Hi, next project: a robot vacuum cleaner for people in flats who are out all day, often with pets, and who won't pay flagship prices. It should clean hard floors and short carpet by itself, keep track of where it has been instead of wandering, wipe hard floors with a washable cloth as it goes, and drive home to charge. Plan on 60,000 a year and a factory cost of about $95 with the battery, without the dock.

It has to fit under a sofa with 100 mm beneath it and turn round in a 400 mm gap between chair legs. Soft bits may brush the legs. Keep it under 3.2 kg. On hard floor I want 2.6 hours a charge at an average of 12 W, and at least an hour on carpet, moving at 0.25 m/s or better. It must cross 15 mm door sills, never drive off a stair, and not mark furniture. People will lean a hand on it, so allow 100 N on top. Half a litre of dirt between emptyings. Emptying it, washing the cloth and clearing out hair should need no tools.

The dock, the infrared remote and the magnetic boundary tape we already sell all stay. The dock gives 24 V on two sprung contacts 66 mm apart, which touch the underside about 10 mm above the floor and 56 mm behind the nose. It also sends out an infrared homing signal.

## Design

**What 12 W buys**

The run time comes first, because it decides how the machine picks up dirt. 12 W for 2.6 h is 31.2 Wh. Four 18650 cells of 2.2 Ah in series would hold 32.6 Wh, and those 4 % to spare would go with the first wear, or stay in the cells when the electronics stop at 12 V. So I take cells of 3.0 Ah, which hold 44.4 Wh at 14.8 V and weigh 207 g. I split the 12 W like this: wheels 2.2, roller 3, side brushes 1, fan 4, electronics 1.8.

A suction-only cleaner with a 30 W fan would empty this pack in less than an hour and a half. So a roller with bristles and soft blades lifts the dirt, and a small blower only carries it into the bin. The 56 mm impeller at 11,000 rpm has a tip speed of 32 m/s, which gives at best 1.2 × 32² ≈ 1.2 kPa. That is modest suction, and deep carpet will show it.

**A shape that can turn in 400 mm**

A square body 350 mm wide sweeps 495 mm when it turns, so the body is round. The wheel axle lies 8 mm behind the centre. Turning about it, the nose sweeps a circle of 2 × 183 = 366 mm.

For finding its way I weigh a spinning laser turret against a camera that looks at the ceiling. A turret some 20 mm tall on a cover at 87.5 mm breaks the 100 mm limit, and it brings its own motor and bearing. The $95 settles it: a camera module under the front of the display window. It needs some light in the room, which a flat with its blinds down may not give. How little will do has to be tested, and the client must say whether that is enough.

The roller lies 34 mm behind the axle, between the wheels, and throws straight into a bin that slides out at the rear. Battery and main board go in front. The battery, 69.5 mm ahead of the axle, balances about 134 g of dirt 107 mm behind it. A caster carries the nose.

The roller is only 148 mm long, so two side brushes sweep inward from the rim. Their tufts reach about 45 mm past the body, into corners.

**Wheels that follow the floor**

The pan is 10 mm above the floor. On a 15 mm sill the body rises by at least 5 mm, and rigid wheels would hang in the air. Each wheel therefore drops about 25 mm on a trailing arm. A vertical slide would carry the motor up and down and flex its wires. My arm swings about the motor's own shaft, so the motor stays still and the gears stay in mesh.

Each wheel has a 385-size brushed motor and three spur stages: 42/12 × 52/13 × 46/13 = 49.5. The 70 mm tyre turns at 82 rpm for 0.3 m/s, well below what the motor can do: 8,800 / 49.5 = 178 rpm unloaded. Rated torque is 0.17 N m, or 0.17 / 0.035 = 4.9 N of pull. On a 15 mm edge, with about 10.5 N on the wheel, the lever is 28.7 mm and the torque 0.30 N m. That is above the rating but far below the 1.1 N m at stall. Grip is the harder limit: from rest, a square edge asks for a friction coefficient of 28.7 / 20 = 1.4.

The spring pulls with about 16 N at a 22 mm lever, against the wheel's 56 mm, so it presses the wheel down with 6.3 N. It slackens to about 2.5 N at full drop. A stronger spring would let the drive jack the body up, since the pull also swings the arm down. With 10.5 N on the wheel, the arm stays on its stop up to (10.5 × 56 − 352) / 42 ≈ 5.6 N of pull. The margin over 4.9 N is thin, and gone once the wheel carries less than 10 N. So its load must be measured with the bin empty and full, and the spring softened if it falls short.

A hand on the top must not hang on the pivots. Frames under the deck stand 0.3 mm over the wheel hoods. From there struts pass the load to a stop over the axle. The wheel's middle plane lies only 2.4 mm from the axle's shoulder. The wheel may stand on a single tread block, though, whose middle is 5.25 mm off that plane. So a hand right over one wheel, some 110 N with the weight, bends the 4.2 mm square with at most 110 × 7.65 = 842 N mm, or 68 MPa, which its steel bears easily. The axle runs in two sintered bushes.

**Roller, side brushes and hair**

The roller has a 385 motor geared 7 to 1 for 1,200 rpm. Its 0.04 N m rating gives 1.8 N at the bristle tips. Bristles reach 1.5 mm past the floor line and blades 0.8 mm. An idler bridges the distance from the motor to the roller in a case on one end wall. Sintered bushes carry the roller, with felt washers on the dirty side.

The guard unclips by hand. The roller then tilts 8° by its bearing cap and slides out of its square socket.

The side brushes take flat motors at 27.6 to 1 for 160 rpm. 0.03 N m at 79 mm is 0.38 N at the tips. The drag on real carpet has to be measured for all three.

**Not hitting things, not falling**

The front half of the rim is a floating bumper with 4 mm of travel. Two springs seat its pegs in V notches, and two switches 30° off the nose catch blows from ahead and from the flanks. With a side blow, a single central switch would get only about 2.2 mm of stroke; here one of the two gets 3.5 mm. Four millimetres cannot absorb the speed: 2.8 kg at 0.3 m/s is 0.13 J, and the springs take about a tenth of that. So infrared sensors look out ahead and to both sides to slow the robot first, and a rubber strip round the skirt, 1 mm proud of the rim, softens the contact.

Three sensors watch for stairs. The front one is 33 mm ahead of the caster's contact, which gives 0.11 s at 0.3 m/s. Just after reversing, with the caster still swung forward, it is 21 mm and 0.07 s. The flank ones are 40 mm ahead of the wheels. Each board also carries a Hall sensor for the boundary tape.

**Making 60,000 a year**

This volume pays for injection moulds, so the housings are ABS with walls mostly 2 to 2.5 mm and draft along the pull. Gear cases are PA6-GF30, which is stiff enough to hold the shaft distances. Gears are acetal and the bin is PC. The roller core and blades have one section from end to end, so they are extruded. Axles are cold headed, charge contacts stamped, gaskets, felts and the bin's flap die-cut.

Cost decides more here. All five geared motors are brushed and carry the same moulded pinion, so one tool makes 300,000 a year. Motors, bushes, switches, camera, filter and battery are bought.

**Wiring and assembly**

The main board sits over the battery with its sockets mostly along the edges. Plugs with different pin-outs differ in series or number of ways. If every drive stalls, the pack gives about 9.2 A, so the fuse and the rocker switch are 10 A types.

Charge contacts, power switch and caster go into the chassis from below; roller unit, blower, wheel modules, side brush drives and main board follow from above. Display and camera go into the upper shell, which is plugged in while held above its seat, then screwed from below. Those looms, and the bumper's, have 70 mm of slack for this. Bumper, battery, roller, brushes and mop follow, and the cover and window go on last. The battery comes out behind a door with two screws.

**Check against the brief**

- Sofa, 100 mm: met, 89 mm over the bumper's ridge.
- Turning in 400 mm: met, 366 mm for the hard body.
- Mass, 3.2 kg: met, 2.8 kg by estimate.
- Hard floor, 2.6 h at 12 W: to be tested. A new pack gives 44.4 / 12 = 3.7 h on paper. Worn to 80 %, it still holds 14.8 × 3.0 × 0.8 = 35.5 Wh, and 12 % of that may stay in the cells when the electronics stop at 12 V.
- Carpet, 1 h: 1.8 h at an estimated 25 W; to be tested.
- Speed, 0.25 m/s: met on hard floor, 0.3 m/s; on carpet to be tested.
- Keeping track: to be tested, in dim rooms too.
- Cleaning and wiping: pick-up to be tested on both floors. Wiping in a flat that also has carpet isn't solved: the plate presses the cloth 0.5 mm onto the floor, and nothing lifts it. It needs a lift, or the robot must keep off carpet while the cloth is on.
- 15 mm sills: to be tested. The skirt clears 20 mm and a ramp lifts the pan, but grip on a square edge is doubtful. Rubber rarely reaches 1.4, so the tread blocks are 2.5 mm high, with 4 mm grooves right across the tyre that can hook the edge. The mop plate hangs 2.5 mm above the floor, 2.9 mm lower than the roller guard ahead of it, so its front is a 45° ramp. The cloth begins behind the ramp, with the hook tape 3 mm from its edge. The trial must show whether the blocks hook and the cloth's edge stays down.
- Stairs: missed in reverse, to be tested forward; no sensor looks down at the rear. One is needed behind each wheel. The air vents take up the level ledge there and must move, and the looms need a way past the wheel hoods.
- Furniture marks: to be tested. Level with the skirt's rib, the rubber strip would lie 0.3 mm inside the hard rim, and tall legs would meet that first; so it stands 1 mm proud. The rear has no bumper. There shell and bin carry strips of their own, since a single one would tie up the bumper and shut in the bin. Between the strips the rim stays bare for 18 mm on each flank and 15 mm on each side of the bin. A thin leg can meet hard plastic there, and so can a low rail above the strips; if either is marked, these places need rubber too.
- 100 N on top: to be tested. The axle is safe under a load from straight above; the deck between its supports is the question.
- Half a litre: the space under the filter is about 0.7 L, but only half of it lies below the inlet's sill. To be tested with real fluff. A rubber flap hangs inside the inlet to keep in what lies above 0.35 L; whether it still opens against a full bin is part of the test.
- No tools: met for bin, cloth and roller; missed for the side brushes, which have one screw each, and for the caster, which is clipped in from inside. Both must snap in from below and pull out by hand. How firmly they must hold against the fringe of a rug, and still yield to fingers, has to be worked out.
- Dock: met, contacts 66 mm apart, 56 mm behind the nose and 9.6 mm up. The rubber strip adds 1 mm to the nose, which the 16 mm long contacts take up. Homing, remote and tape each have a receiver; range to be tested.
- $95: not costed. The camera, brushed motors, shared pinion and extruded roller serve it.

The caster trails by only 6 mm, so it needs grease on its stem to swing round reliably. Whoever pulls it out to clear hair will wipe that off, so it must be tried dry too.

The model below has neither the rear stair sensors nor side brushes and a caster that snap in. Next:

1. Make room for the rear stair sensors, fit them and try all five at an edge, forward and in reverse; no release until they stop the robot every time.
2. Draw the snap fits of side brushes and caster, settle with the client how the cloth is kept off carpet, and try the robot on sills, carpet, furniture, dirt and hair, in dim rooms and with 100 N on its top; release waits for this too.
3. Cost everything against $95, with the 3.0 Ah cells.

design.py (build123d, millimetres) builds the pieces and their assembly, and ends with product, the parts list, where each made piece names the folder of its shop programs. Its other words: bodies: what moves as one, the first standing still; joins: how the copies of a body hold; joints: a tree, each at 0 in the pose drawn; stops: copies that meet at the end of a range; couples: gears, screws, belts and cables; followers: pushed along until they touch; rolls: how it runs on the floor; springs: their two ends; cables: drawn only; order: each copy with the way it comes from, and how far; show: about six seconds of the product at work; along: threaded on before the wire is fixed; bends: pressed aside as the other moves; yearly: how many are made in a year; spec: the ratings, loads, sizes and flows of such a product; drives: what moves each axis. Part 1 of 4:

FILE: design.py
"""Round camera-mapping robot vacuum. The bumper faces -y; +x is called right."""
import collections
import functools
import math

from build123d import *


# ---- Moulding practice and screws
WALL = 2
FLOOR = 2.5
DRAFT = 1
FINE_DRAFT = 0.6
SHUT_OFF, DEEP_SHUT_OFF = 3, 4  # where steel shuts on steel; on the tall steps of a parting
INSIDE_R, ROOT_R = 1, 0.8  # inside corners between walls; roots of ribs, blades and bosses
LEAD_IN = 0.4  # chamfer of bores and spigots
BOSS, PILOT, CLEAR = 6, 2.3, 3.3  # for 2.9 mm thread-forming screws
SMALL_BOSS, SMALL_PILOT, SMALL_CLEAR = 4.6, 1.7, 2.5  # for 2.2 mm ones
BOARD = 1.6

# ---- Outside
HEIGHT = 89
BODY_R = 173.5
BUMPER_R = 175
RIM_R, RIM_Z = 140, 86.5  # the rim falls from here to its shoulder
SHOULDER_Z, SHOULDER_FILLET = 84, 3
SHELL_FRONT, BUMPER_END, BUMPER_CORNER = 1, -5, 4  # the gap on each flank
BUMPER_GAP, BUMPER_SHIFT = 4, -0.8  # round the cover
COVER_APOTHEM, COVER_CORNER, COVER_GAP = 144, 56, 2
COVER_TOP, COVER_CROWN = 87.5, 1.3
RIM_BEVEL_Z = 84.2  # above it the rim is bevelled round the cover
WINDOW_REAR, WINDOW_FRONT = (24, -12), (34, -119)  # half width, y
WINDOW_CORNER, WINDOW_Z, WINDOW_T = 10, 84.5, 1.5
CAMERA_Y, CAMERA_WELL = -99, 30
RECEIVER_Y, RECEIVER_PORT = -43, 4.5
DIGIT_Y, DIGIT_X = -69.5, (-18, -7.5, 7.5, 18)
SEGMENTS = [(0, -6.4, 0), (-3.4, -3.2, 1), (-3.4, 3.2, 1), (0, 6.4, 0), (3.4, 3.2, 1), (3.4, -3.2, 1), (0, 0, 0)]  # x, y, upright
COLON = [(0, DIGIT_Y + y) for y in (-2.5, 2.5)]
ICONS = [(x, y) for y in (-33.5, -51) for x in (-10.5, 10.5)]
LAMPS = [(-21, -84), (21, -84)]
KEYS = [(x, -19) for x in (-14, 0, 14)]
BUTTON_FRONT, BUTTON_REAR = (15, 132), (20, 153.5)  # half width, y
BUTTON_CORNERS, BUTTON_PIPS = (4, 1), [(4, 8, 137), (5, 7, 142.7), (6, 6, 148.4)]  # front and rear radius; each row's count, pitch and y
BUTTON_TOP, BUTTON_SKIRT, BUTTON_TRAVEL = 86.8, 76, 2.5
BUTTON_STEM, BUTTON_FOOT, BUTTON_PLAY = (0, 143), 69, 0.4
BIN_HALF, BIN_SEAM, BIN_SEAM_ANGLE = 103.2, (103.4, 138.6), 30
BIN_FRONT, BIN_BOTTOM, BIN_TOP, BIN_LID_TOP, BIN_GATE = 68.5, 13.1, 63, 79.5, 115
BIN_CORNER = 2  # inside, in plan
BIN_WALL, BIN_OVERTRAVEL = 2.2, 0.4  # it is pushed this far past its place, so that the catch springs up
BUMPER_LOW, SKIRT_RIB, SKIRT_Z = 54.5, (49.5, 52), 20
SKIRT_R = (171.3, 172.5)  # at its foot and under its rib
STRIP_Z, STRIP_ANGLE = (36, 48), 86
SHELL_STRIP, BIN_STRIP = (116.5, 24.5), 34  # rubber behind the bumper: heading from the front and half angle on each flank; half angle on the bin
RIDGE_R, RIDGE_ANGLE = 169, 8.5
EYE = 5
FRONT_EYES = [(0, 78.5, 0, 0), (0, 61, 0, 7)]  # across, height, added width, added height
FLANK_ANGLE = 57
FLANK_EYES = [(-8.5, 77, 0, 0), (-8.5, 59.5, 3.5, 0), (8.5, 59.5, 0, 0)]
BRUSH_AT, BRUSH_REACH, BRUSH_OFFSET = (111, -87), 79, 8
BRUSH_POSE = 15  # heading of the outer tuft
TUFT_D, TUFT_DEEP, TUFT_DIP, TUFT_MOUTH = 3, 7.5, 30, (11, 13.3)  # its hole in the hub; the mouth's reach and height

# ---- Chassis
PAN_Z, PAN_R, RAMP_R, FRONT_R = 10, 140, 153, 164.7
PAN_TOP = PAN_Z + 3
LEDGE_Z = 22.5
LEDGE_TOP = LEDGE_Z + FLOOR
DECK_Z, DECK_R, END_WALL_Z = 80, 165.8, LEDGE_TOP + 3.3
DECK_TOP = DECK_Z + FLOOR
BAY_HALF = BIN_HALF + 0.4
PILLAR_TOP = 66
SPRUE_HOLE = (0, 20, 8)  # x, y, diameter: where the deck's sprue is drilled out
RIM_PILLARS, DECK_PILLARS = [(s * x, y) for x, y in ((143, 68), (114, 112)) for s in (1, -1)], [(62, -70), (-62, -70), (12, -2)]
PILLARS = RIM_PILLARS + DECK_PILLARS
COVER_PEGS = [(s * x, y) for x, y in ((60, -125), (135, 0), (60, 125)) for s in (1, -1)]
BATTERY, BATTERY_Y = (74, 68, 19), -61.5  # four 18650 cells side by side
BATTERY_PAD, PAD_SQUEEZED = (72, 64, 2), 1.3
BATTERY_LEAD, LEAD_HATCH = (23, -54), (-10, 30, -92, -45)  # the plug is reached through the well's roof
CABLE_FORK = (62, -80.5, 53)  # x, y and floor of its slot
DOOR = (100, 77)
DOOR_SCREWS = [(s * 45.5, BATTERY_Y - 10) for s in (1, -1)]
CASTER_Y, CASTER_TRAIL, CASTER_D, CASTER_WIDE = -125, 6, 20, 14
CASTER_ROOF, CASTER_SOCKET, FORK_Z, FORK_RIM, CASTER_PIN_SEAT = 26.5, 37, 22.5, 13, 2.92
PAD_AT, PAD, PAD_T, PAD_TAB = (33, -119), 16, 0.4, 6
ROCKER_AT = (58, -8)
CLIFF_FRONT, CLIFF_FLANK = -152, (154.8, -32)  # ahead of the caster; ahead of each wheel and outside its track
CLIFF_Z, CLIFF_PITCH, CLIFF_LENS = 32, 20, (16, 9.5, 1)
VENT_ANGLES = [s * a for a in range(121, 131, 2) for s in (1, -1)]
HOOK_Z, HOOK_WIDE, HOOK_T, HOOK_BARB = 19, 8, 1.5, 0.9
GUARD_HOOKS = [(25, 13.5, -90), (-25, 13.5, -90), (93, 65.6, 90), (-93, 65.6, 90)]  # x, y, the way the barb looks
MOP_HOOKS = [(112, 81, 0), (-112, 81, 180)]
MOP_PEGS, MOP_PEG = [(s * 55, 82.7) for s in (1, -1)], 4  # they take the cloth's drag and knocks off the hooks
GUARD_Z, MOP_Z, MOP_R, MOP_FRONT, CLOTH_T = 5.4, 2.5, 148, 73, 3  # the plate presses the cloth half a millimetre onto the floor
MOP_RAMP = 3.6  # height and run of the plate's front, which rides up a sill; the cloth begins behind it
HOOK_TAPE, TAPE_RECESS, TAPE_AT = (70, 20, 1), 0.6, (55, 90)

# ---- Bumper mechanism
# It floats: its springs seat it in two V notches, and a blow from any side drives it back against a stop beside one switch or both.
BUMPER_TRAVEL, NOTCH_ANGLE, BUMP_ANGLE = 4, 55, 30  # the notches' flanks and the switches, from the centre line
BUMP_STROKE = BUMPER_TRAVEL * math.cos(math.radians(BUMP_ANGLE))
BUMPER_POSTS = [(s * x, y) for x, y in ((47.5, -156.5), (163.3, -14)) for s in (1, -1)]
BUMPER_POST_TOP = 66
FRONT_PEGS, FLANK_PEGS = ([(s * x, y) for s in (1, -1)] for x, y in ((29, -153.5), (155, -40)))
BUMP_SPRING_X, BUMP_SPRING_Z, BUMP_SPRING_Y = 22, 42, (-167, -149)
SENSOR_R, SENSOR_Z, SENSOR_BOARD = 164.5, 55, (30, 27.5)
SWITCH_T, SWITCH_PITCH, SWITCH_PEG, SWITCH_HINGE = 6.4, 9.5, 2.25, (-8.6, 7.6)
LEVER_SWING, LEVER_HOME = 12.5, 7.85  # each lever is pressed to this far from the holes; the switch trips at 8.8 +/- 0.8
BUMP_SWITCH = (-4, LEVER_HOME - FRONT_R - 0.1, 32)  # x and y from the skirt's rib, as if that lay at the nose; z

# ---- Gearing as (module, pinion teeth, wheel teeth); each case is greased before it is closed
WHEEL_STAGES = [(0.5, 12, 42), (0.6, 13, 52), (0.8, 13, 46)]  # 49.5 to 1
ROLLER_STAGES = [WHEEL_STAGES[0], (0.6, 13, 40), (0.6, 40, 26)]  # 7 to 1, through an idler
BRUSH_STAGES = [(0.5, 12, 64), (0.6, 11, 57)]  # 27.6 to 1
SHIFT, BACKLASH = 0.3, 0.2  # in modules
CASE_TOP, CASE_WALL = 14.5, 1.8
LID_TOP, LID_UNDER = CASE_TOP + WALL, CASE_TOP - 0.5
GEAR_Z, GEAR_LONG, PIN_D, PIN_Z = 2.8, 10.7, 2, 0.9
PIN_FOOT, PIN_SEAT, PIN_ROOF = PIN_D + 0.02, PIN_D + 0.06, LID_TOP + 0.9  # the pins stand snug in the case and are shut in by the lid
GEAR_BORE, PINION_LONG = PIN_D + 0.12, 7.2  # a pinion is pressed on until it is flush with the end of its shaft
MOTOR_SHAFT, MOTOR_PITCH = 2.3, 16
STUB, STUB_CORE = 5.96, 3.4  # top journal of a side brush's output gear; the core in it and in the socket gear's
JOURNAL_PLAY = 0.15  # of moulded acetal in a sintered bush: room for the moulding's scatter and its growth when warm


def centres(stages):
    """Distances of the shafts of a straight gear train from its motor."""
    return [sum(m * (a + b) / 2 for m, a, b in stages[:k]) for k in range(len(stages) + 1)]


def polar(r, angle, at=(0, 0)):
    return at[0] + r * math.cos(math.radians(angle)), at[1] + r * math.sin(math.radians(angle))


def turned(point, angle):
    return polar(math.hypot(*point), math.degrees(math.atan2(point[1], point[0])) + angle)


def mirrored(points):
    return [(s * x, y) for x, y in points for s in (1, -1)]


# ---- Wheel module; its frame lies on the pivot: x rearward, y up, z outward
TRACK, WHEEL_D, WHEEL_WIDE, RIM_D, TYRE_BORE = 230, 70, 21, 62, 61.4  # stretched onto its rim, the tyre grows by what the weight squashes it
TYRE_LIP, RIM_KEY_LONG = (59, 1.5, 1), 8  # the lip's bore, width and lead-in; it holds the tyre against a push inward, the keys' ends against one outward
AXLE_Y, ARM_X, ARM_RISE, ARM_SWING = 8, 127, 7, 28
ARM_SHAFTS = centres(WHEEL_STAGES)
ARM = ARM_SHAFTS[-1]
ARM_ANGLE = -math.degrees(math.asin(ARM_RISE / ARM))
AXLE = polar(ARM, ARM_ANGLE)
PIVOT_Y, PIVOT_Z = AXLE_Y - AXLE[0], WHEEL_D / 2 + ARM_RISE
ARM_ROOM = list(zip(ARM_SHAFTS, (7.5, 12, 17.2, 20.2)))
ARM_SCREWS = [(x, s * y) for x, y in ((19.5, 13.3), (43, 17.9)) for s in (1, -1)]
HORN, ANCHOR, STOP_PEG, SPRING_Z = (-3, 22), (83, 24), 5.5, 8.2
HOUSING_SPAN, HOUSING_TOP, HOUSING_FOOT = (-14, 98), 35, LEDGE_TOP - PIVOT_Z
HOUSING_BACK, MOTOR_FACE, HOUSING_RIM = -27, -7.5, 19
PIVOT_TUBE, PIVOT_BEARING = 10.45, (-3.2, 1.7)  # the arm's inner bearing: diameter, and its span in z
SPRING_HATCH = (-5, 86, 3.9, 12.5)  # in the hood's roof, x and z from and to; the spring is hooked on through it, last
UP_STOP = (42, 60)  # x from and to; the arm bears here, over its axle
HOUSING_SCREWS = [(-9.3, 30.3), (-9.3, -12.5), (93.3, 30.3)]
HOUSING_FEET = [(95, -24), (110, 54.5), (127, 54.5)]  # on the chassis
DROP_SWITCH, ANCHOR_SEAT = (18.25, 14.8), 3.06
SWITCH_CLIPS, CLIP_WIDE = [(DROP_SWITCH[0] - 1.5, DROP_SWITCH[1] + s * 10.3, -90 * s) for s in (1, -1)], 5
AXLE_D, AXLE_HEX, AXLE_SQUARE, AXLE_SHOULDER, HUB_END = 5.96, 8, 4.2, -14.4, -21.5

# ---- Roller
ROLLER_Y, ROLLER_Z, ROLLER_LONG = 42, 20.5, 148
ROLLER_R, BLADE_R = ROLLER_Z + 1.5, ROLLER_Z + 0.8  # free; the floor bends bristles and blades by so much
ROLLER_SQUARE, SQUARE_DEEP, ROLLER_TILT = 5.5, 4, 8  # the socket's; the drive end's outer half tapers, so that the roller tilts out
ROLLER_FLANGE, ROLLER_NECK = 22, 8
SOCKET_BUSH, STUB_BUSH, IDLE_BUSH = (10, 13, 6), (6, 9, 4), (5, 8, 5)  # sintered: bore, outside, length
IDLE_PIN = IDLE_BUSH[0] - JOURNAL_PLAY
SOCKET_END, SOCKET_BOSS, SOCKET_BUSH_Z, STUB_BUSH_Z = -1, 16.4, 2.2, GEAR_Z + GEAR_LONG + 0.2
DRIVE_FELT, IDLE_FELT, FELT_RECESS = (ROLLER_NECK - 0.3, 14, 2), (5, 10, 1.5), 1.1  # washers that keep dust and hair from the bushes
SCRAPER, SCRAPER_SLOPE = (151, 13.5, 1), 45  # a ramp that stands on the floor, along the bristles' path
TUNNEL_R, TUNNEL_HALF = 22.5, 78
TUNNEL_BACK = ROLLER_Y + TUNNEL_R + WALL
THROAT = (60, 36, 50)  # half width, sill, lintel
ROLLER_SHAFTS = [centres(ROLLER_STAGES)[-1] - c for c in centres(ROLLER_STAGES)]  # from the roller
ROLLER_CASE_ANGLE = 140
ROLLER_ROOM = [(0, 9.4), (ROLLER_SHAFTS[2], 13.6), (ROLLER_SHAFTS[0], 12.2)]
ROLLER_CASE_SCREWS = [(7.3, 10.4), (7.3, -10.4), (59.8, 0)]
ROLLER_EARS = [(ROLLER_SHAFTS[2], s * 19.3) for s in (1, -1)]
TUNNEL_FEET = mirrored([(52, 15), (82.5, 59.5)])
CAP, CAP_Z = 13, -TUNNEL_HALF + 1.6
CORE_CORNER = 5.6
CORE_SLOT, SLOT_PLAY = (7, 9.4, 2.2, 1.2), 0.15  # floor, roof, half width, half neck; the strips are drawn through

# ---- Side brush drive; its frame lies on the brush, x toward the motor
BRUSH_SHAFTS = [centres(BRUSH_STAGES)[-1] - c for c in centres(BRUSH_STAGES)]
BRUSH_CASE_ANGLE = 205
BRUSH_ROOM = [(0, 18.4), (BRUSH_SHAFTS[1], 17.4), (BRUSH_SHAFTS[0], 12.2)]
BRUSH_EARS = [(x, s * y) for x, y in ((10, 23.3), (37, 21)) for s in (1, -1)]
BRUSH_KEY, BRUSH_KEY_Z = (7, 5), (12.5, 19)
BRUSH_BUSH = (8, 12, 6)  # sintered: bore, outside, length
HUB_R, HUB_TOP, HUB_CONE = 16, LEDGE_Z - 1, ((6, 8), 16.5)  # the cone rides up a sill: its foot (r, z), and the height of its rim
BRUSH_DISH = (25, 14.5)  # room for the tufts under the pan: radius, and height at the hub

# ---- Blower and bin filter
FAN_AT, FAN_Z, FAN_TOP, FAN_EYE, IMPELLER_D = (-50, -2), 45.5, 61.5, 30, 56
VOLUTE_R, VOLUTE_SHIFT = 35, 1.9  # two half circles make a spiral that widens clockwise
VOLUTE_SIDE, VOLUTE_MOUTH, VOLUTE_END = -VOLUTE_R - 2 * VOLUTE_SHIFT, 19, 36
FAN_FEET = [(38.5, -12.5), (-15.5, -40), (-44, 8)]
FAN_LID_SCREWS = [polar(VOLUTE_R - s * VOLUTE_SHIFT + 1, a, (s * VOLUTE_SHIFT, 0)) for a, s in ((20, 1), (190, -1), (300, -1))]
FAN_SCREWS = [polar(12.5, a) for a in range(45, 360, 90)]
MOUNT_T = 2
FAN_POST_TOP = FAN_TOP - WALL - MOUNT_T
OUTLET = (-70, -6, 65.5, 76)  # x from, x to, sill, lintel
GASKET_T, GASKET_WIDE = 3, 3.5
FILTER, FILTER_Y, FILTER_Z, MESH_T = (116, 38, 10), 101, 49, 0.5
FRAME_Z, SEAL_Z, SEAL_T, SEAL_GAP = 58.3, (60.3, 65.3), 2, 1.4  # the seal bridges the seam of bin and lid
LATCH_Y, LATCH_Z, LATCH_WIDE, LUG_WIDE, WAIST = 113, 46, 14, 8, 2
LATCH_END, FINGER_ROOM = 34, (18, 7, 42)  # each latch ends over a recess, where a finger lifts it: width, depth, roof
FRAME_GRIP = (40, 126, 70.5)  # width, y and top of the fin that lifts the filter frame out

# ---- Boards
MAIN_AT, MAIN_SIZE = (0, -83, 43), (110, 76)
MAIN_HOLES = mirrored([(50, 33), (50, -33)])
DISPLAY_Z = 72.2
DISPLAY_OUTLINE = [(29, -10), (-29, -10), (-38, -24), (-38, -88), (-15, -88), (-15, -81), (15, -81), (15, -88), (38, -88), (38, -24)]
DISPLAY_HOLES = mirrored([(33, -29), (34, -76)])
VISION_Z, VISION_SIZE = 60, (84, 46)
VISION_HOLES = mirrored([(37.5, 6), (37.5, -18)])
CLIFF_OUTLINE = [(s * x, s * y) for s in (1, -1) for x, y in ((13, -3.3), (13, 3.3), (7, 6.3), (-7, 6.3))]
DISPLAY_SOCKET, VISION_SOCKET, SENSOR_SOCKET, CLIFF_SOCKET = (-14, -27.5), (33, 17), (0, 1), (0, 3.5)  # on each board's back
MAIN_SOCKETS = {
    "fan": (-28, 33), "display": (-13.5, 33), "battery": (1, 27.3), "power switch": (14, 32.2), "roller": (26, 33), "vision": (12, 13),
    "charge pads": (-18.3, -33), "front cliff": (-6.5, -33.5), "front sensor": (8, -33.5),
    **{f"{side} {name}": (s * x, y) for side, s in (("right", 1), ("left", -1)) for name, x, y in (
        ("wheel", 50.5, 19.5), ("drop switch", 51, 5), ("brush", 51, -4), ("sensor", 51, -17), ("cliff", 29.7, -33.5), ("bump switch", 41, -33.5))},
}
DIFFUSER_T = 0.25


# ---------------------------------------------------------------- sketches and features
def discs(d, points=((0, 0),)):
    with BuildSketch() as sketch:
        with Locations(*points):
            Circle(d / 2)
    return sketch.sketch


def polygon(points, r=0):
    area = sum(a[0] * b[1] - a[1] * b[0] for a, b in zip(points, [*points[1:], points[0]]))
    with BuildSketch() as sketch:
        Polygon(*(points if area > 0 else points[::-1]), align=None)
        if r:
            fillet(sketch.vertices(), r)
    return sketch.sketch


def rect(x0, x1, y0, y1, r=0):
    return polygon([(x0, y0), (x1, y0), (x1, y1), (x0, y1)], r)


def plate(w, h, at=(0, 0), r=0):
    return rect(at[0] - w / 2, at[0] + w / 2, at[1] - h / 2, at[1] + h / 2, r)


def slot(a, b, width):
    with BuildSketch() as sketch:
        SlotCenterPoint(((a[0] + b[0]) / 2, (a[1] + b[1]) / 2), b, width)
    return sketch.sketch


def hexagon(grow=0):
    """The top cover's outline, grown by so much."""
    corner = (COVER_APOTHEM + grow) / math.cos(math.radians(30))
    return polygon([polar(corner, a) for a in range(0, 360, 60)], COVER_CORNER + grow)


def trapezoid(a, b, r, grow=0):
    """Between two (half width, y) edges, a the one with the lower y."""
    return polygon([(a[0] + grow, a[1] - grow), (b[0] + grow, b[1] + grow), (-b[0] - grow, b[1] + grow), (-a[0] - grow, a[1] - grow)], max(r + grow, 0.5))


def window_outline(grow=0):
    return trapezoid(WINDOW_FRONT, WINDOW_REAR, WINDOW_CORNER, grow)


def button_outline(grow=0):
    front, rear = (trapezoid(BUTTON_FRONT, BUTTON_REAR, r, grow) for r in BUTTON_CORNERS)
    return front + (rear & rect(-40, 40, BUTTON_STEM[1], 180))


def hull(circles, grow=0):
    """The outline round a row of (x, radius) circles."""
    leans = [180, *(90 + math.degrees(math.asin((b[1] - a[1]) / (b[0] - a[0]))) for a, b in zip(circles, circles[1:])), 0]
    arcs = [(c, leans[k], leans[k + 1]) for k, c in enumerate(circles)]
    arcs = [(circles[0], 360 - leans[1], leans[1]), *arcs[1:-1], (circles[-1], leans[-2], -leans[-2]), *((c, -b, -a) for c, a, b in arcs[-2:0:-1])]
    spots = [[polar(r + grow, t, (x, 0)) for t in (b, (a + b) / 2, a)] for (x, r), a, b in arcs[::-1]]
    with BuildSketch() as sketch:
        with BuildLine():
            for this, following in zip(spots, spots[1:] + spots[:1]):
                ThreePointArc(*this)
                Line(this[-1], following[0])
        make_face()
    return sketch.sketch


def teeth(module, count, shift=0):
    """Involute spur gear, 20 degrees, with a tooth on +x."""
    pitch = module * count / 2
    base, tip, root = pitch * math.cos(math.radians(20)), pitch + module * (1 + shift), pitch - module * (1.25 - shift)
    involute = lambda r: math.sqrt(max((r / base) ** 2 - 1, 0)) - math.acos(min(base / r, 1))
    half = lambda r: math.degrees(module * (math.pi / 2 + 2 * shift * math.tan(math.radians(20)) - BACKLASH / 2) / (2 * pitch) + involute(pitch) - involute(r))
    radii = (root, (max(root, base) + tip) / 2, tip)
    edges = []
    for k in range(count):
        a = 360 * k / count
        rising, falling = ([polar(r, a + s * half(r)) for r in radii] for s in (-1, 1))
        edges += [Edge.make_three_point_arc(*rising), Edge.make_line(rising[2], falling[2]), Edge.make_three_point_arc(*falling[::-1]),
                  Edge.make_line(falling[0], polar(root, a + 360 / count - half(root)))]
    return Face(Wire(edges))


def prism(sketches, z0, z1, draft=0):
    """Solids of the sketch's size at z0 that narrow toward z1 by the draft angle."""
    solids = []
    for face in (f for s in (sketches if isinstance(sketches, list) else [sketches]) for f in s.faces()):
        solid = Solid.extrude(Pos(Z=z0) * face, (0, 0, z1 - z0))
        if draft:
            sides = [f for f in solid.faces() if abs(f.normal_at().Z) < 0.1]
            solid = solid.draft(sides, Plane((0, 0, z0), z_dir=(0, 0, z1 - z0)), draft)
        solids.append(solid)
    return solids


def pad(sketch, z0, z1, draft=0, on=Location()):
    add([on * s for s in prism(sketch, z0, z1, draft)])


def pocket(sketch, z0, z1, draft=0, on=Location()):
    add([on * s for s in prism(sketch, z0, z1, draft)], mode=Mode.SUBTRACT)


def inside_corners(part, *heights):
    """The sharp inside corners of a solid; with heights, only the level ones there."""
    sides = collections.defaultdict(list)
    for face in part.faces():
        for edge in face.edges():
            sides[edge].append((edge % 0.5, face.normal_at(edge @ 0.5)))
    edges = [e for e, faces in sides.items() if len(faces) == 2 and faces[0][1].cross(faces[1][1]).dot(faces[0][0]) < -0.5]
    return ShapeList(e for e in edges if not heights or any(abs((e @ 0).Z - z) + abs((e @ 0.5).Z - z) < 0.01 for z in heights))


def rooted(sketches, root, tip, draft, r=ROOT_R):
    """Prisms that are round in their inside corners and flare by a radius into the wall that they stand on."""
    solids = []
    for face in (f for s in (sketches if isinstance(sketches, list) else [sketches]) for f in s.faces()):
        foot = Solid.extrude(Pos(Z=root) * Face(face.outer_wire().offset_2d(r + 0.1, Kind.INTERSECTION)), (0, 0, math.copysign(0.3, root - tip)))
        corners = [v for e in inside_corners(Solid.extrude(face, (0, 0, 1))) for v in face.vertices() if e.distance_to(v) < 0.01]
        solid = prism(face.fillet_2d(r + 0.2, corners) if corners else face, root, tip, draft)[0].fuse(foot)
        solids.append(solid.fillet(r, inside_corners(solid, root)))
    return solids


def domed(sketch, mouth, floor, draft, r=INSIDE_R):
    """Prisms whose far edge is rounded, for pockets."""
    return [s.fillet(r, s.edges().group_by(Axis.Z)[-1 if floor > mouth else 0]) for s in prism(sketch, mouth, floor, draft)]


def spin(section, mode=Mode.ADD, half_angle=180):
    """Revolves an (r, z) section about z, evenly to both sides of the front."""
    section = polygon(section) if isinstance(section, list) else section
    start = Rot(Z=-90 - half_angle) if half_angle < 180 else Location()
    revolve(start * (Plane.XZ * section), Axis.Z, 2 * half_angle, mode=mode)


def pilots(points, mouth, floor, d=PILOT):
    """Cored holes for thread-forming screws."""
    return prism(discs(d + 0.1, points), mouth, floor, FINE_DRAFT)


def lead_in(d, points, mouth, floor, edge=LEAD_IN):
    """Chamfers the mouth of a bore that runs toward floor."""
    pocket(discs(d + 2 * edge, points), mouth, mouth + math.copysign(edge + 0.1, floor - mouth), 45)


def bore(d, points, mouth, floor, edge=LEAD_IN):
    pocket(discs(d, points), mouth, floor)
    lead_in(d, points, mouth, floor, edge)


def seat(d, points, mouth, floor, edge=LEAD_IN):
    """A cored seat that has its size at half its depth."""
    pocket(discs(d + abs(mouth - floor) * math.tan(math.radians(FINE_DRAFT)), points), mouth, floor, FINE_DRAFT)
    lead_in(d, points, mouth, floor, edge)


def spigot(sketch, root, tip, draft=FINE_DRAFT, edge=LEAD_IN):
    """A pad with a chamfered tip."""
    add([s.chamfer(edge, None, s.edges().group_by(Axis.Z)[-1 if tip > root else 0]) for s in prism(sketch, root, tip, draft)])


def bosses(points, z0, z1, d=BOSS, pilot=PILOT):
    """Screw bosses from a wall at z0 to their mouths at z1."""
    pad(discs(d, points), z1, z0, -FINE_DRAFT)
    add(pilots(points, z1, z0, pilot), mode=Mode.SUBTRACT)


def rim_section(foot_r, foot_z, inset=0):
    """Side wall, round shoulder and falling top of shell, bumper and bin lid."""
    shoulder = foot_r - (SHOULDER_Z - foot_z) * math.tan(math.radians(FINE_DRAFT)) - inset
    with BuildSketch() as sketch:
        Polygon((0, foot_z), (foot_r - inset, foot_z), (shoulder, SHOULDER_Z - inset), (RIM_R, RIM_Z - inset), (0, RIM_Z - inset), align=None)
        fillet(sketch.vertices().sort_by_distance((shoulder, SHOULDER_Z))[0], max(SHOULDER_FILLET - inset, 1))
    return sketch.sketch


def behind_seam(gap):
    """The part of the rim that belongs to the bin, less a gap."""
    at = (BIN_SEAM[0], BIN_SEAM[1] + gap / math.cos(math.radians(BIN_SEAM_ANGLE)))
    inner, outer = polar(-30, BIN_SEAM_ANGLE, at), polar(15, BIN_SEAM_ANGLE, at)
    return polygon([inner, outer, (outer[0], 190), (-outer[0], 190), (-outer[0], outer[1]), (-inner[0], inner[1])]) - hexagon(COVER_GAP + gap + 0.2)


def float_windows(points, r):
    """The room that pegs of the bumper sweep, and a little more behind them."""
    x, y = polar(1.1 * BUMP_STROKE / math.cos(math.radians(NOTCH_ANGLE - BUMP_ANGLE)), 90 - NOTCH_ANGLE)
    with BuildSketch(mode=Mode.PRIVATE) as window:
        Polygon((0, 0), (x, y), (0, 1.1 * BUMPER_TRAVEL), (-x, y), align=None)
        offset(amount=r)
    return [Pos(p) * window.sketch for p in points]


def hook_places(hooks):
    return [Pos(x, y) * Rot(Z=a) for x, y, a in hooks]


def hook_window(z, top, wide=HOOK_WIDE):
    return prism(rect(-3, 2.4, -wide / 2, wide / 2), z, top, SHUT_OFF)[0] & prism(rect(-0.3, 5, -wide, wide), z, top, FINE_DRAFT)[0]


def snap_hooks(hooks, z, catch=HOOK_Z, wide=HOOK_WIDE, thick=HOOK_T, ramp=1, tip=4):
    """Latch arms on a plate whose underside is at z, each with a window under its barb. ramp: the slope under the barb; at 1 it pulls off by hand."""
    nose = catch + (HOOK_BARB - 0.25) * ramp
    side = [(-thick - 0.4, z + 1), (-0.5, z + 1), (-0.5, z + WALL), (-0.3 + WALL * math.tan(math.radians(FINE_DRAFT)), z + WALL), (0, catch - 0.25 * ramp),
            (HOOK_BARB, nose), (HOOK_BARB, nose + 0.5), (-0.3, catch + tip), (-thick + 0.1, catch + tip)]
    for place in hook_places(hooks):
        add(place * hook_window(z, z + WALL, wide), mode=Mode.SUBTRACT)
        add(place * (ALONG_Y * prism(polygon(side), -5, 5)[0] & prism(rect(-4, 4, -wide / 2, wide / 2), z, catch + tip + 1, SHUT_OFF)[0]))


def twin(place):
    """The place on the left side of a piece that is symmetric about its own xz plane, or mirrored in it."""
    p, flip = Plane(place), lambda v: (-v.X, v.Y, v.Z)
    return Location(Plane(flip(p.origin), flip(p.x_dir), flip(p.z_dir)))


def left_hand(part):
    with BuildPart() as left:
        add(part.mirror(Plane.XZ))
    return left.part


ALONG_X, ALONG_Y = Location(Plane.YZ), Location(Plane.XZ)  # sketch planes; ALONG_Y looks forward
OVER = Rot(X=180)
MODULE = Pos(ARM_X, PIVOT_Y, PIVOT_Z) * ALONG_X
ARM_PLACE = MODULE * Rot(Z=ARM_ANGLE)
ROLLER_PLACE = Pos(0, ROLLER_Y, ROLLER_Z) * ALONG_X
ROLLER_CASE = ROLLER_PLACE * Pos(Z=TUNNEL_HALF + WALL) * Rot(Z=ROLLER_CASE_ANGLE)
BRUSH_CASE = Pos(*BRUSH_AT, LEDGE_TOP) * Rot(Z=BRUSH_CASE_ANGLE)
CLIFF_PLACES = [Pos(0, CLIFF_FRONT), *(Pos(s * CLIFF_FLANK[0], CLIFF_FLANK[1]) * Rot(Z=-90 * s) for s in (1, -1))]
BRUSH_FEET = mirrored([tuple((BRUSH_CASE * Pos(p)).position)[:2] for p in BRUSH_EARS])
FAN_POSTS = [(FAN_AT[0] + x, FAN_AT[1] + y) for x, y in FAN_FEET]
MAIN_POSTS = [(MAIN_AT[0] + x, MAIN_AT[1] + y) for x, y in MAIN_HOLES]
SWITCH_POSTS = mirrored([turned((BUMP_SWITCH[0] + s * SWITCH_PITCH / 2, BUMP_SWITCH[1]), BUMP_ANGLE) for s in (1, -1)])
BATTERY_Z = PAN_Z + WALL
WELL_ROOF = BATTERY_Z + BATTERY[2] + PAD_SQUEEZED
ROCKER_ROOF = PAN_Z + 6


# ---------------------------------------------------------------- body
def wheel_opening(s, grow=0):
    x0, x1, x2 = ARM_X + HOUSING_BACK + WALL - grow, ARM_X + MOTOR_FACE + WALL - grow, ARM_X + HOUSING_RIM + 0.2 + grow
    y0, y1, y2 = PIVOT_Y + HOUSING_SPAN[0] + 8 - grow, PIVOT_Y + 9 - grow, PIVOT_Y + HOUSING_SPAN[1] - 3.5 + grow
    return polygon([(s * x, y) for x, y in ((x0, y1), (x1, y1), (x1, y0), (x2, y0), (x2, y2), (x0, y2))], 1.5)


def make_chassis():
    # The pan that carries every module
    wells = [  # outline by its growth, roof, radius under the roof (none where a door or window seats)
        (lambda g: plate(DOOR[0] + 0.6 + 2 * g, DOOR[1] + 0.6 + 2 * g, (0, BATTERY_Y), 4 + g), PAN_Z + WALL, 0),
        (lambda g: plate(BATTERY[0] + 2 + 2 * g, BATTERY[1] + 2 + 2 * g, (0, BATTERY_Y), 2 + g), WELL_ROOF, INSIDE_R),
        (lambda g: discs(39 + 2 * g, [(0, CASTER_Y)]), CASTER_ROOF, INSIDE_R),
        (lambda g: discs(2 * (HUB_R + 0.7 + g), mirrored([BRUSH_AT])), LEDGE_Z, INSIDE_R),
        (lambda g: plate(22 + 2 * g, 11 + 2 * g, (0, CLIFF_FRONT), 1.5 + g), LEDGE_Z, 0),
        (lambda g: plate(28 + 2 * g, 22 + 2 * g, ROCKER_AT, 2 + g), ROCKER_ROOF, INSIDE_R),
    ]
    posts = [(MAIN_POSTS, MAIN_AT[2]), (FAN_POSTS, FAN_POST_TOP)]
    catches = hook_places(GUARD_HOOKS + MOP_HOOKS)
    back = BUMP_SPRING_Y[1] - (BUMP_SPRING_Z - PAN_Z) * math.tan(math.radians(FINE_DRAFT))
    cradles = [Pos(s * BUMP_SPRING_X, back) for s in (1, -1)]
    cradle = polygon([(s * x, y) for s in (1, -1) for x, y in [(5, -5), (5, 2.6), (1.1, 2.6), (1.1, 6.5)][::s]], ROOT_R)
    stop = BIN_FRONT - BIN_OVERTRAVEL
    fork_x, fork_y, fork_z = CABLE_FORK
    dishes = [Pos(*p, PAN_Z) * Solid.make_cone(BRUSH_DISH[0], HUB_R, BRUSH_DISH[1] - PAN_Z) for p in mirrored([BRUSH_AT])]
    with BuildSketch() as ramp:
        add(polygon([(PAN_R, PAN_Z), (RAMP_R, LEDGE_Z), (180, LEDGE_Z), (180, PAN_Z)]))
        fillet(ramp.vertices().sort_by_distance((RAMP_R, LEDGE_Z))[0], 2 * INSIDE_R)
    with BuildPart() as chassis:
        spin([(0, PAN_Z), (BODY_R - 0.2, PAN_Z), (BODY_R - 0.2, LEDGE_TOP), (RAMP_R - 1, LEDGE_TOP), (PAN_R - 1, PAN_TOP), (0, PAN_TOP)])
        fillet(inside_corners(chassis.part, PAN_TOP), 2 * INSIDE_R)  # at the foot of the ramp
        pocket(rect(-180, 180, -180, SHELL_FRONT) - Rot(Z=90) * discs(2 * FRONT_R), PAN_Z, LEDGE_TOP)
        pad((discs(2 * BODY_R - 5.6) - discs(2 * BODY_R - 9)) & rect(-180, 180, 5, 128), LEDGE_TOP, LEDGE_TOP + 2.5)  # register for the shell
        wall = discs(2 * FRONT_R - 0.2) - discs(2 * FRONT_R - 4.8)
        pad([wall & polygon([(0, 0), polar(220, s * 35.5 - 90), polar(220, s * 70 - 90)]) for s in (1, -1)], LEDGE_Z, SKIRT_RIB[0], FINE_DRAFT)  # front wall
        fillet([e for e in inside_corners(chassis.part, LEDGE_TOP).filter_by(GeomType.CIRCLE) if e.radius < FRONT_R - 1 or FRONT_R < e.radius < BODY_R - 4], ROOT_R)  # on their inner sides
        lip = rect(FRONT_R - 3.2, FRONT_R - 0.4, LEDGE_TOP - 0.3, LEDGE_TOP + 3) - rect(FRONT_R - 6, FRONT_R - 2.2, LEDGE_TOP, LEDGE_TOP + 6, ROOT_R)
        spin(lip, half_angle=88)
        ribs = [rect(-98, 98, 7, 8.8), rect(-90, 90, -109, -107.2), *(rect(x - 0.9, x + 0.9, -22, 8) for x in (-27, 0, 30)), *(rect(s * 79, s * 80.8, -108, 8) for s in (1, -1)),
                *(rect(s * 39, s * x, y, y + 1.8) for x, y in ((100, -33), (122, -59)) for s in (1, -1))]
        add(rooted(ribs[0] + ribs[1:], PAN_TOP, LEDGE_TOP - 1, FINE_DRAFT))
        for outline, roof, _ in wells:  # the battery's well stands on the roof of its door's
            add(rooted(outline(FLOOR), BATTERY_Z + FLOOR if roof == WELL_ROOF else PAN_TOP, roof + FLOOR, DRAFT, INSIDE_R))
        add(rooted([wheel_opening(s, FLOOR) for s in (1, -1)], PAN_TOP, LEDGE_TOP, DRAFT, INSIDE_R))
        add([Pos(Z=PAN_TOP - PAN_Z - 0.1) * dish for dish in dishes])
        add([  # bay walls with the bin's stops, pillars, cable forks, posts, spring seats and latch walls
            *rooted([rect(s * (BAY_HALF - 1), s * (BAY_HALF + FLOOR), stop - FLOOR, 120) + rect(s * 98.5, s * BAY_HALF, stop - FLOOR, stop + 1) for s in (1, -1)], PAN_TOP, LEDGE_TOP, FINE_DRAFT),
            *rooted([rect(s * (fork_x - 1.2), s * (fork_x + 1.2), fork_y - 7.5, fork_y + 7) for s in (1, -1)], PAN_TOP, fork_z + 10, FINE_DRAFT),
            *rooted(discs(11.3, DECK_PILLARS), PAN_TOP, PILLAR_TOP, DRAFT), *rooted(discs(10.8, RIM_PILLARS), LEDGE_TOP, PILLAR_TOP, DRAFT),
            *(s for points, top in posts for s in rooted(discs(9.5, points), PAN_TOP, top - 10, DRAFT)),
            *prism(discs(BOSS + 0.8, BRUSH_FEET), PAN_Z, LEDGE_TOP + CASE_TOP - WALL, DRAFT),
            *prism(discs(SMALL_BOSS + 0.5, SWITCH_POSTS), PAN_Z, BUMP_SWITCH[2], FINE_DRAFT),
            *prism([p * (cradle - rect(-2.8, 2.8, -6, 0)) for p in cradles], PAN_Z, BUMP_SPRING_Z + 5, FINE_DRAFT),
            *prism([p * rect(-1.1, 1.1, -5, 1) for p in cradles], PAN_Z, BUMP_SPRING_Z - 3.1, FINE_DRAFT),
            *rooted([p * rect(0.23, 2.4, -7, 7) for p in catches], PAN_TOP, HOOK_Z, FINE_DRAFT),
        ])
        spin(ramp.sketch, Mode.SUBTRACT)  # threshold ramp
        add([s for outline, roof, r in wells for s in (domed(outline(0), PAN_Z, roof, DRAFT, r) if r else prism(outline(0), PAN_Z, roof, DRAFT))], mode=Mode.SUBTRACT)
        add(dishes, mode=Mode.SUBTRACT)
        pocket([wheel_opening(s) for s in (1, -1)], PAN_Z, LEDGE_TOP, DRAFT)
        pocket(rect(-BAY_HALF, BAY_HALF, stop, 180), PAN_TOP, LEDGE_TOP + 5, -FINE_DRAFT)  # bin bay
        pocket([plate(4, 7, (s * fork_x, fork_y)) for s in (1, -1)], fork_z, fork_z + 10, -DRAFT)
        pocket(rect(-BAY_HALF + 0.2, BAY_HALF - 0.2, 90, 180) - discs(2 * PAN_R - 3), PAN_Z, PAN_TOP)
        pocket(plate(10, 80, (0, BIN_GATE + 35), 4), PAN_TOP, PAN_TOP - 0.8)  # clears the bin's gate
        cliff_posts = [tuple((p * Pos(s * CLIFF_PITCH / 2, 0)).position)[:2] for p in CLIFF_PLACES for s in (1, -1)]
        screwed = [*((points, top - 10, top, BOSS, PILOT) for points, top in posts), (mirrored(HOUSING_FEET), PAN_TOP, LEDGE_TOP, BOSS, PILOT),
                   (DOOR_SCREWS, PAN_Z + WALL + FLOOR, 22, BOSS, PILOT), (cliff_posts, LEDGE_TOP, CLIFF_Z, SMALL_BOSS, SMALL_PILOT)]
        add([
            *(s for points, foot, top, d, _ in screwed if d == BOSS for s in rooted(discs(d + 0.2, points), foot, top, FINE_DRAFT)),
            *prism(discs(SMALL_BOSS, cliff_posts), CLIFF_Z, LEDGE_TOP, -FINE_DRAFT),
            *rooted(discs(8.5, [(0, CASTER_Y)]), CASTER_ROOF + FLOOR, CASTER_SOCKET, DRAFT),
        ])
        add([  # cores of the pillars, and pilot holes
            *prism(discs(8.2, PILLARS), PAN_Z, PILLAR_TOP - FLOOR, DRAFT), *prism(discs(CLEAR, PILLARS), PILLAR_TOP - FLOOR, PILLAR_TOP),
            *(s for points, top in posts for s in prism(discs(5.4, points), PAN_Z, top - 12, DRAFT)),
            *(s for points, foot, top, _, d in screwed for s in (pilots(points, PAN_Z + WALL, top) if points is DOOR_SCREWS else pilots(points, top, foot, d))),
            *prism(discs(3.4, [p for p in BRUSH_FEET if math.hypot(*p) < RAMP_R]), PAN_Z, LEDGE_TOP - WALL, DRAFT), *pilots(BRUSH_FEET, LEDGE_TOP + CASE_TOP - WALL, LEDGE_TOP),
            *prism(discs(4.4, [(0, CASTER_Y)]), CASTER_ROOF, CASTER_SOCKET, FINE_DRAFT), *pilots(SWITCH_POSTS, BUMP_SWITCH[2], LEDGE_TOP - 0.5, SMALL_PILOT),
        ], mode=Mode.SUBTRACT)
        openings = [
            discs(16, mirrored([BRUSH_AT])), rect(*LEAD_HATCH, 3), discs(CLEAR, TUNNEL_FEET), discs(MOP_PEG + 0.3, MOP_PEGS),
            plate(19.4, 13, ROCKER_AT),  # panel cut-out of the 21 x 15 rocker switch
            rect(-TUNNEL_HALF, TUNNEL_HALF, ROLLER_Y - TUNNEL_R, ROLLER_Y + TUNNEL_R, 1) + rect(-87, 99, ROLLER_Y - 12, ROLLER_Y + 10, 1),
            *(p * plate(12, 6.5, r=1) for p in CLIFF_PLACES),
            *(slot(polar(157, a - 90), polar(166, a - 90), 2.6) for a in VENT_ANGLES),
            *float_windows(BUMPER_POSTS, 5.9),
            *(p * rect(-3.2, 0.2, -4.5, 4.5) for p in catches),
            *(plate(1.2, PAD_TAB + 0.1, (x + s * (PAD - PAD_T) / 2, y)) for x, y in mirrored([PAD_AT]) for s in (1, -1)),
        ]
        pocket(openings, PAN_Z - 1, WELL_ROOF + FLOOR)
        lead_in(16, mirrored([BRUSH_AT]), LEDGE_TOP, LEDGE_Z, ROOT_R)  # takes the root of the gear case's boss
        pad([p * plate(1.3, 9) for p in CLIFF_PLACES], LEDGE_Z, CLIFF_Z - 2.2, FINE_DRAFT)  # baffles between emitter and receiver
        pocket([p * plate(CLIFF_LENS[0] + 0.3, CLIFF_LENS[1] + 0.3, r=2.6) for p in CLIFF_PLACES], LEDGE_Z + CLIFF_LENS[2], LEDGE_Z - 3, -DRAFT)
    return chassis.part


def shell_core():
    """The cone under the deck on which the halves of the shell's mould shut."""
    return prism(Rot(Z=90) * discs(2 * DECK_R), DECK_Z, LEDGE_TOP, -DEEP_SHUT_OFF)[0]

@functools.cache
def upper_shell_blank():
    """Both flanks of the rim and the deck under the top cover."""
    with BuildPart() as shell:
        spin(rim_section(BODY_R, LEDGE_TOP))
        spin(rim_section(BODY_R, LEDGE_TOP, FLOOR), Mode.SUBTRACT)
        pad(hexagon(COVER_GAP + WALL), SHOULDER_Z + 0.6, DECK_Z, FINE_DRAFT)
        fillet(inside_corners(shell.part), INSIDE_R)
        inside = discs(2 * BODY_R - 2.6)
        pad([rect(s * (BAY_HALF - 2), s * (BAY_HALF + 2.6), BIN_FRONT - 2, 145) & inside for s in (1, -1)], SHOULDER_Z - 1, LEDGE_TOP + 0.2, FINE_DRAFT)  # bay walls
        ends = prism([rect(s * 165, s * 180, SHELL_FRONT - 3, SHELL_FRONT + 2.4) & inside for s in (1, -1)], SHOULDER_Z - 1, END_WALL_Z, FINE_DRAFT)
        add([end - shell_core() for end in ends])  # their inner edges lean with the mould's parting
        pad(discs(BOSS + 0.5, RIM_PILLARS), SHOULDER_Z + 0.5, PILLAR_TOP, FINE_DRAFT)
        pocket(hexagon(COVER_GAP), DECK_TOP, HEIGHT, -DRAFT)
        pocket(hexagon(COVER_GAP - 0.2), RIM_BEVEL_Z - 0.2, HEIGHT, -45)
        pocket(rect(-180, 180, -180, SHELL_FRONT - 0.5), LEDGE_TOP, HEIGHT, -FINE_DRAFT)
        ledge = hexagon(8) & rect(-180, 180, -180, SHELL_FRONT + 1)
        ledge += [discs(d, [(x, y + BUMPER_TRAVEL / 2)]) for d, pegs in ((16, FRONT_PEGS), (15, FLANK_PEGS)) for x, y in pegs]
        ledge -= [*float_windows(BUMPER_POSTS, BOSS / 2 + 0.9), *float_windows(FRONT_PEGS, 2.6), *float_windows(FLANK_PEGS, 2)]
        pad(ledge, DECK_Z, DECK_TOP)  # the bumper slides on it
        pocket(rect(-BAY_HALF, BAY_HALF, BIN_FRONT - 4, 180), DECK_Z, LEDGE_TOP, -FINE_DRAFT)
        pocket(behind_seam(-0.4), DECK_Z - 1, HEIGHT)
        ribs = [rect(4, 95, 56, 57.8), rect(20, 21.8, -8, 56.5), rect(90, 91.8, -104, 56.5), rect(-95.8, -94, -100, 56.5), rect(-72, 72, -131, -129.2),
                *(rect(s * 46, s * 95, y, y + 1.8) for y in (-96, -46) for s in (1, -1))]
        add(rooted(ribs[0] + ribs[1:], DECK_Z, DECK_Z - 8, FINE_DRAFT))
        y0, y1, x0, x1 = (v + by for v, by in zip(SPRING_HATCH, (PIVOT_Y, PIVOT_Y, ARM_X, ARM_X)))
        frames = [rect(s * (x0 - 1.8), s * (x1 + 2), y0 - 1.8, y1 + 1.8) - rect(s * x0, s * (x1 + 0.2), y0, y1) for s in (1, -1)]
        add([frame & prism(hexagon(8), PILLAR_TOP, HEIGHT)[0] for frame in rooted(frames, DECK_Z, PIVOT_Z + HOUSING_TOP + 0.3, 0)])  # they shut the springs' hatches, and pass a load on the deck to the wheels
        pad(discs(BOSS + 0.5, DECK_PILLARS), DECK_Z, PILLAR_TOP, FINE_DRAFT)
        add(pilots(PILLARS, PILLAR_TOP, DECK_Z), mode=Mode.SUBTRACT)
        bosses(DISPLAY_HOLES, DECK_Z, DISPLAY_Z + BOARD, SMALL_BOSS, SMALL_PILOT)
        bosses([(x, y + CAMERA_Y) for x, y in VISION_HOLES], DECK_Z, VISION_Z + BOARD)
        roots = inside_corners(shell.part, DECK_Z)  # of the bosses, and of the bay walls on the side away from the bin
        fillet([e for e in roots if e.is_closed and e.length > math.pi * SMALL_BOSS or e.length > 40 and BAY_HALF + WALL < abs(e.center().X) < BAY_HALF + 2 * WALL], ROOT_R)
        x, y = COVER_PEGS[3]
        peg_holes = [discs(3.2, COVER_PEGS[2:3]), slot((x - 0.6, y), (x + 0.6, y), 3.2), discs(4.4, COVER_PEGS[:2] + COVER_PEGS[4:])]  # a hole and a slot locate the cover
        catch = rect(-7, 7, BUTTON_FRONT[1] - 10, BUTTON_FRONT[1] - 4.95)
        pocket([window_outline(-1), button_outline(0.6), catch, *peg_holes], DECK_Z, HEIGHT)
        fillet([e for e in inside_corners(shell.part) if e.length > 40 and SHELL_FRONT < e.center().Y < SHELL_FRONT + 3], ROOT_R)  # behind the end walls
    return shell.part


def make_upper_shell():
    with BuildPart() as shell:
        add(upper_shell_blank())
        pocket(discs(SPRUE_HOLE[2], [SPRUE_HOLE[:2]]), DECK_Z, DECK_TOP)
    return shell.part


def crown_section(drop):
    reach = 170
    with BuildSketch() as sketch:
        with BuildLine():
            top, edge = (0, COVER_TOP - drop), (reach, COVER_TOP - drop - COVER_CROWN * (reach / 157) ** 2)
            TangentArc(top, edge, tangent=(1, 0))
            Polyline(edge, (reach, DECK_Z), (0, DECK_Z), top)
        make_face()
    return sketch.sketch


def make_top_cover():
    with BuildPart() as room:
        pad(hexagon(-FLOOR) - button_outline(0.5 + WALL), DECK_TOP, HEIGHT)
        spin(crown_section(FLOOR), Mode.INTERSECT)
        pad(window_outline(3.4), DECK_TOP, WINDOW_Z + 0.1)
        ribs = [Rot(Z=a) * rect(start, 160, -0.6, 0.6) for a, start in ((0, 34), (180, 34), (45, 30), (135, 30), (90, 30), (-45, 62), (-135, 62))]
        pocket([*ribs, discs(3, COVER_PEGS[:2] + COVER_PEGS[4:]), discs(3, COVER_PEGS[2:4]), (discs(201.2) - discs(198.8)) - window_outline(6)], DECK_TOP, HEIGHT)
    with BuildPart() as cover:
        pad(hexagon(), DECK_TOP, HEIGHT, DRAFT)
        spin(crown_section(0), Mode.INTERSECT)
        fillet([e for e in cover.edges() if e.bounding_box().min.Z > DECK_TOP + 2 and e.center().length > COVER_APOTHEM], 1)
        add(room.part, mode=Mode.SUBTRACT)
        pad(discs(3, COVER_PEGS), DECK_TOP, DECK_Z - 0.5)
        pocket([window_outline(0.4), button_outline(0.5)], DECK_TOP, HEIGHT)
        pocket(window_outline(0.4), WINDOW_Z + WINDOW_T, HEIGHT, -55)  # bevel round the window
    return cover.part


def make_display_window():
    with BuildPart() as window:
        pad(window_outline(), 0, WINDOW_T)
        chamfer(window.edges().group_by(Axis.Z)[-1], 0.3)
    return window.part


def segment_outlines():
    return [plate(*((1.1, 4) if upright else (4.6, 1.1)), (x + u, DIGIT_Y + v)) for x in DIGIT_X for u, v, upright in SEGMENTS]


def make_reflector():
    # A cell over each lamp keeps its light from its neighbours
    top, foot = DECK_TOP - DIFFUSER_T, DISPLAY_Z + BOARD + 2
    links = [rect(x - 0.7, x + 0.7, DIGIT_Y + 7.5, y) for x, y in ICONS[:2]] + [rect(x - 0.7, x + 0.7, y, DIGIT_Y - 7.5) for x, y in LAMPS]
    frame = plate(46.6, 16.6, (0, DIGIT_Y), 1) + [*links, *(plate(13.6, 13.6, p, 2) for p in ICONS), *(plate(8.6, 8.6, p, 2) for p in LAMPS)]
    hollows = [plate(3, 2.6, (x, DIGIT_Y + y)) for x in DIGIT_X for y in (-3.2, 3.2)]
    with BuildPart() as reflector:
        pad(frame, top, foot, FINE_DRAFT)
        pocket([*segment_outlines(), *hollows, *(plate(11, 11, p, 1) for p in ICONS), *(plate(6, 6, p, 1) for p in LAMPS), *(plate(4.2, 3.6, p) for p in COLON)], top, foot, -FINE_DRAFT)
    return reflector.part


def make_light_mask():
    """Lets each lamp shine through its own opening."""
    with BuildPart() as mask:
        pad(window_outline(3), 0, WINDOW_Z - DECK_TOP)
        icons = [plate(11, 11, p, 2) for p in ICONS]
        ports = [discs(CAMERA_WELL + 0.2, [(0, CAMERA_Y)]), discs(RECEIVER_PORT, [(0, RECEIVER_Y)]), discs(1.4, COLON)]
        pocket([*segment_outlines(), *icons, *ports, plate(6, 3.4, LAMPS[0], 0.5), discs(5.5, LAMPS[1:])], 0, WALL)
        pad(discs(3, mirrored([(WINDOW_FRONT[0] - 6.2, WINDOW_FRONT[1] + 4.4)])), 0, -WALL)  # locating pegs
    return mask.part


def make_diffuser():
    with BuildPart() as film:
        pad((window_outline(-1.6) & rect(-40, 40, LAMPS[0][1] - 6, 0)) - discs(CAMERA_WELL + 5, [(0, CAMERA_Y)]) - discs(RECEIVER_PORT + 1, [(0, RECEIVER_Y)]), 0, DIFFUSER_T)
    return film.part


def make_camera_ring():
    """Stepped funnel round the lens; its top is z = 0."""
    r, steps, run, rise = CAMERA_WELL / 2, 12, 0.6, 0.5
    stair = [p for k in range(steps) for p in ((r - 0.9 - k * run, -k * rise), (r - 0.9 - k * run, -(k + 1) * rise))]
    with BuildPart() as ring:
        spin([(r, 0), *stair, (6.6, -steps * rise), (6.6, -7.4), (9, -7.4), (r - 1.2, -3.4), (r + 1.8, -3.4), (r + 1.8, -WALL), (r, -WALL)])
    return ring.part


# ---------------------------------------------------------------- bumper
def sensor_place(angle):
    """x across, y up from the floor, z outward from the sensor board's face."""
    return Rot(Z=angle) * Pos(0, -SENSOR_R) * ALONG_Y


SENSORS = [(0, FRONT_EYES), (FLANK_ANGLE, FLANK_EYES), (-FLANK_ANGLE, [(-x, *rest) for x, *rest in FLANK_EYES])]


def eye_cores(angle, eyes):
    # The openings of one sensor; on the flanks they run along x, for a straight side core
    heading, inside, cores = math.copysign(90, angle) if angle else 0, prism(discs(2 * BUMPER_R - 5.6), 0, HEIGHT), []
    for x, z, w, h in eyes:
        turn = angle + math.degrees(math.asin(x / BUMPER_R))
        wide, high = (EYE + w) * math.cos(math.radians(turn - heading)), EYE + h
        with BuildSketch(mode=Mode.PRIVATE) as outline:
            SlotOverall(max(wide, high), min(wide, high), rotation=90 * (high > wide)) if wide != high else Circle(EYE / 2)
        cores += (Pos(*polar(BUMPER_R - 1, turn - 90), z) * Rot(Z=heading) * ALONG_Y * prism(outline.sketch, -6, 24)[0]).cut(*inside).solids()
    return cores


def make_bumper():
    half = SENSOR_BOARD[0] / 2
    with BuildSketch() as plan:
        add(Rot(Z=90) * discs(2 * BUMPER_R + 0.6) & rect(-180, 180, -180, BUMPER_END))
        fillet(plan.vertices(), BUMPER_CORNER)
    with BuildPart() as bumper:
        spin(rim_section(BUMPER_R, BUMPER_LOW))
        spin([(0, BUMPER_LOW), (BUMPER_R - 2.2, BUMPER_LOW), (BUMPER_R - 2.6, DECK_TOP - 1.4), (BUMPER_R - 4, DECK_TOP + 0.1), (0, DECK_TOP + 0.1)], Mode.SUBTRACT)  # its roof slides on the deck
        fillet(inside_corners(bumper.part), INSIDE_R)
        pocket(Pos(0, BUMPER_SHIFT) * hexagon(BUMPER_GAP), DECK_Z, HEIGHT, -DRAFT)
        add(prism(plan.sketch, BUMPER_LOW, HEIGHT, FINE_DRAFT), mode=Mode.INTERSECT)
        spin([(BUMPER_R - 2.2, SKIRT_RIB[1] + 0.2), (BUMPER_R, SKIRT_RIB[1] + 0.2), (BUMPER_R, BUMPER_LOW), (BUMPER_R - 2.2, BUMPER_LOW)], half_angle=2.7)
        ridge = polygon([(RIDGE_R - 1.9, SHOULDER_Z - 1), (RIDGE_R + 1.9, SHOULDER_Z - 1), (RIDGE_R + 1.3, HEIGHT), (RIDGE_R - 1.3, HEIGHT)], 1)
        spin(ridge, half_angle=RIDGE_ANGLE)  # meets low furniture before the cover does
        spigot(discs(4, FRONT_PEGS + FLANK_PEGS), SHOULDER_Z - 0.5, DECK_Z - 1, 0, 0.8)
        bosses(BUMPER_POSTS, DECK_TOP + 0.1, BUMPER_POST_TOP)
        for angle, eyes in SENSORS:  # rails for the sensor boards
            rails = [rect(s * (half - 1.3), s * (half + 2), -SENSOR_R - 8, -SENSOR_R + BOARD + 2) for s in (1, -1)]
            pad(rails, SHOULDER_Z - 0.8, BUMPER_LOW + 3, FINE_DRAFT, on=Rot(Z=angle))
            flanks = [e for e in inside_corners(bumper.part) if e.length > 15 and half + 1 < abs(turned(tuple(e @ 0.5)[:2], -angle)[0]) < half + 3 and (e % 0.5).Z ** 2 > 0.5]
            fillet(flanks, ROOT_R)
            pocket(rect(-half - 0.1, half + 0.1, -SENSOR_R - 0.05, -SENSOR_R + BOARD + 0.05), SENSOR_Z + SENSOR_BOARD[1], BUMPER_LOW, -FINE_DRAFT, on=Rot(Z=angle))
            add(eye_cores(angle, eyes), mode=Mode.SUBTRACT)
    return bumper.part


def skirt_radius(z):
    return SKIRT_R[0] + (SKIRT_R[1] - SKIRT_R[0]) * (z - SKIRT_Z) / (SKIRT_RIB[0] - SKIRT_Z)


def make_bumper_skirt():
    """The bumper's lower half; its flange hooks under the chassis."""
    low, high, flange, top = *SKIRT_R, 161.5, BUMPER_LOW + 1.5
    with BuildPart() as skirt:
        spin([(flange, SKIRT_Z), (low - 1, SKIRT_Z), (skirt_radius(SKIRT_Z + 1), SKIRT_Z + 1), (high, SKIRT_RIB[0]), (BUMPER_R - 0.3, SKIRT_RIB[0] + 0.4), (BUMPER_R - 0.3, SKIRT_RIB[1]),
              (high, SKIRT_RIB[1]), (high - 0.1, top), (high - 1.7, top), (low - WALL, SKIRT_Z + WALL + 0.1), (flange, SKIRT_Z + WALL - 0.1)])
        fillet(inside_corners(skirt.part, SKIRT_Z + WALL + 0.1), INSIDE_R)
        pocket(rect(-180, 180, BUMPER_END, 180), top, SKIRT_Z, -FINE_DRAFT)
        pad(discs(10, BUMPER_POSTS), SKIRT_Z, BUMPER_POST_TOP, DRAFT)
        pocket(discs(7.4, BUMPER_POSTS), SKIRT_Z, BUMPER_POST_TOP - WALL, DRAFT)
        pocket(discs(CLEAR, BUMPER_POSTS), BUMPER_POST_TOP - WALL, BUMPER_POST_TOP)
        for s in (1, -1):  # a pad that stops on the chassis, and over it the rib that presses the switch
            for half, z in ((5, LEDGE_TOP + 1), (1.2, BUMP_SWITCH[2] + SWITCH_T + 0.6)):
                pad(rect(-half, half, -low + 0.9, -FRONT_R - BUMP_STROKE + 0.02), SKIRT_Z + 1, z, FINE_DRAFT, on=Rot(Z=s * BUMP_ANGLE))
        seats = mirrored([(BUMP_SPRING_X, BUMP_SPRING_Z)])
        pad(discs(7, seats), -BUMP_SPRING_Y[0], 3 - BUMP_SPRING_Y[0], on=ALONG_Y)
        pad(discs(4.4, seats), -BUMP_SPRING_Y[0] - 3, -BUMP_SPRING_Y[0], on=ALONG_Y)
    return skirt.part
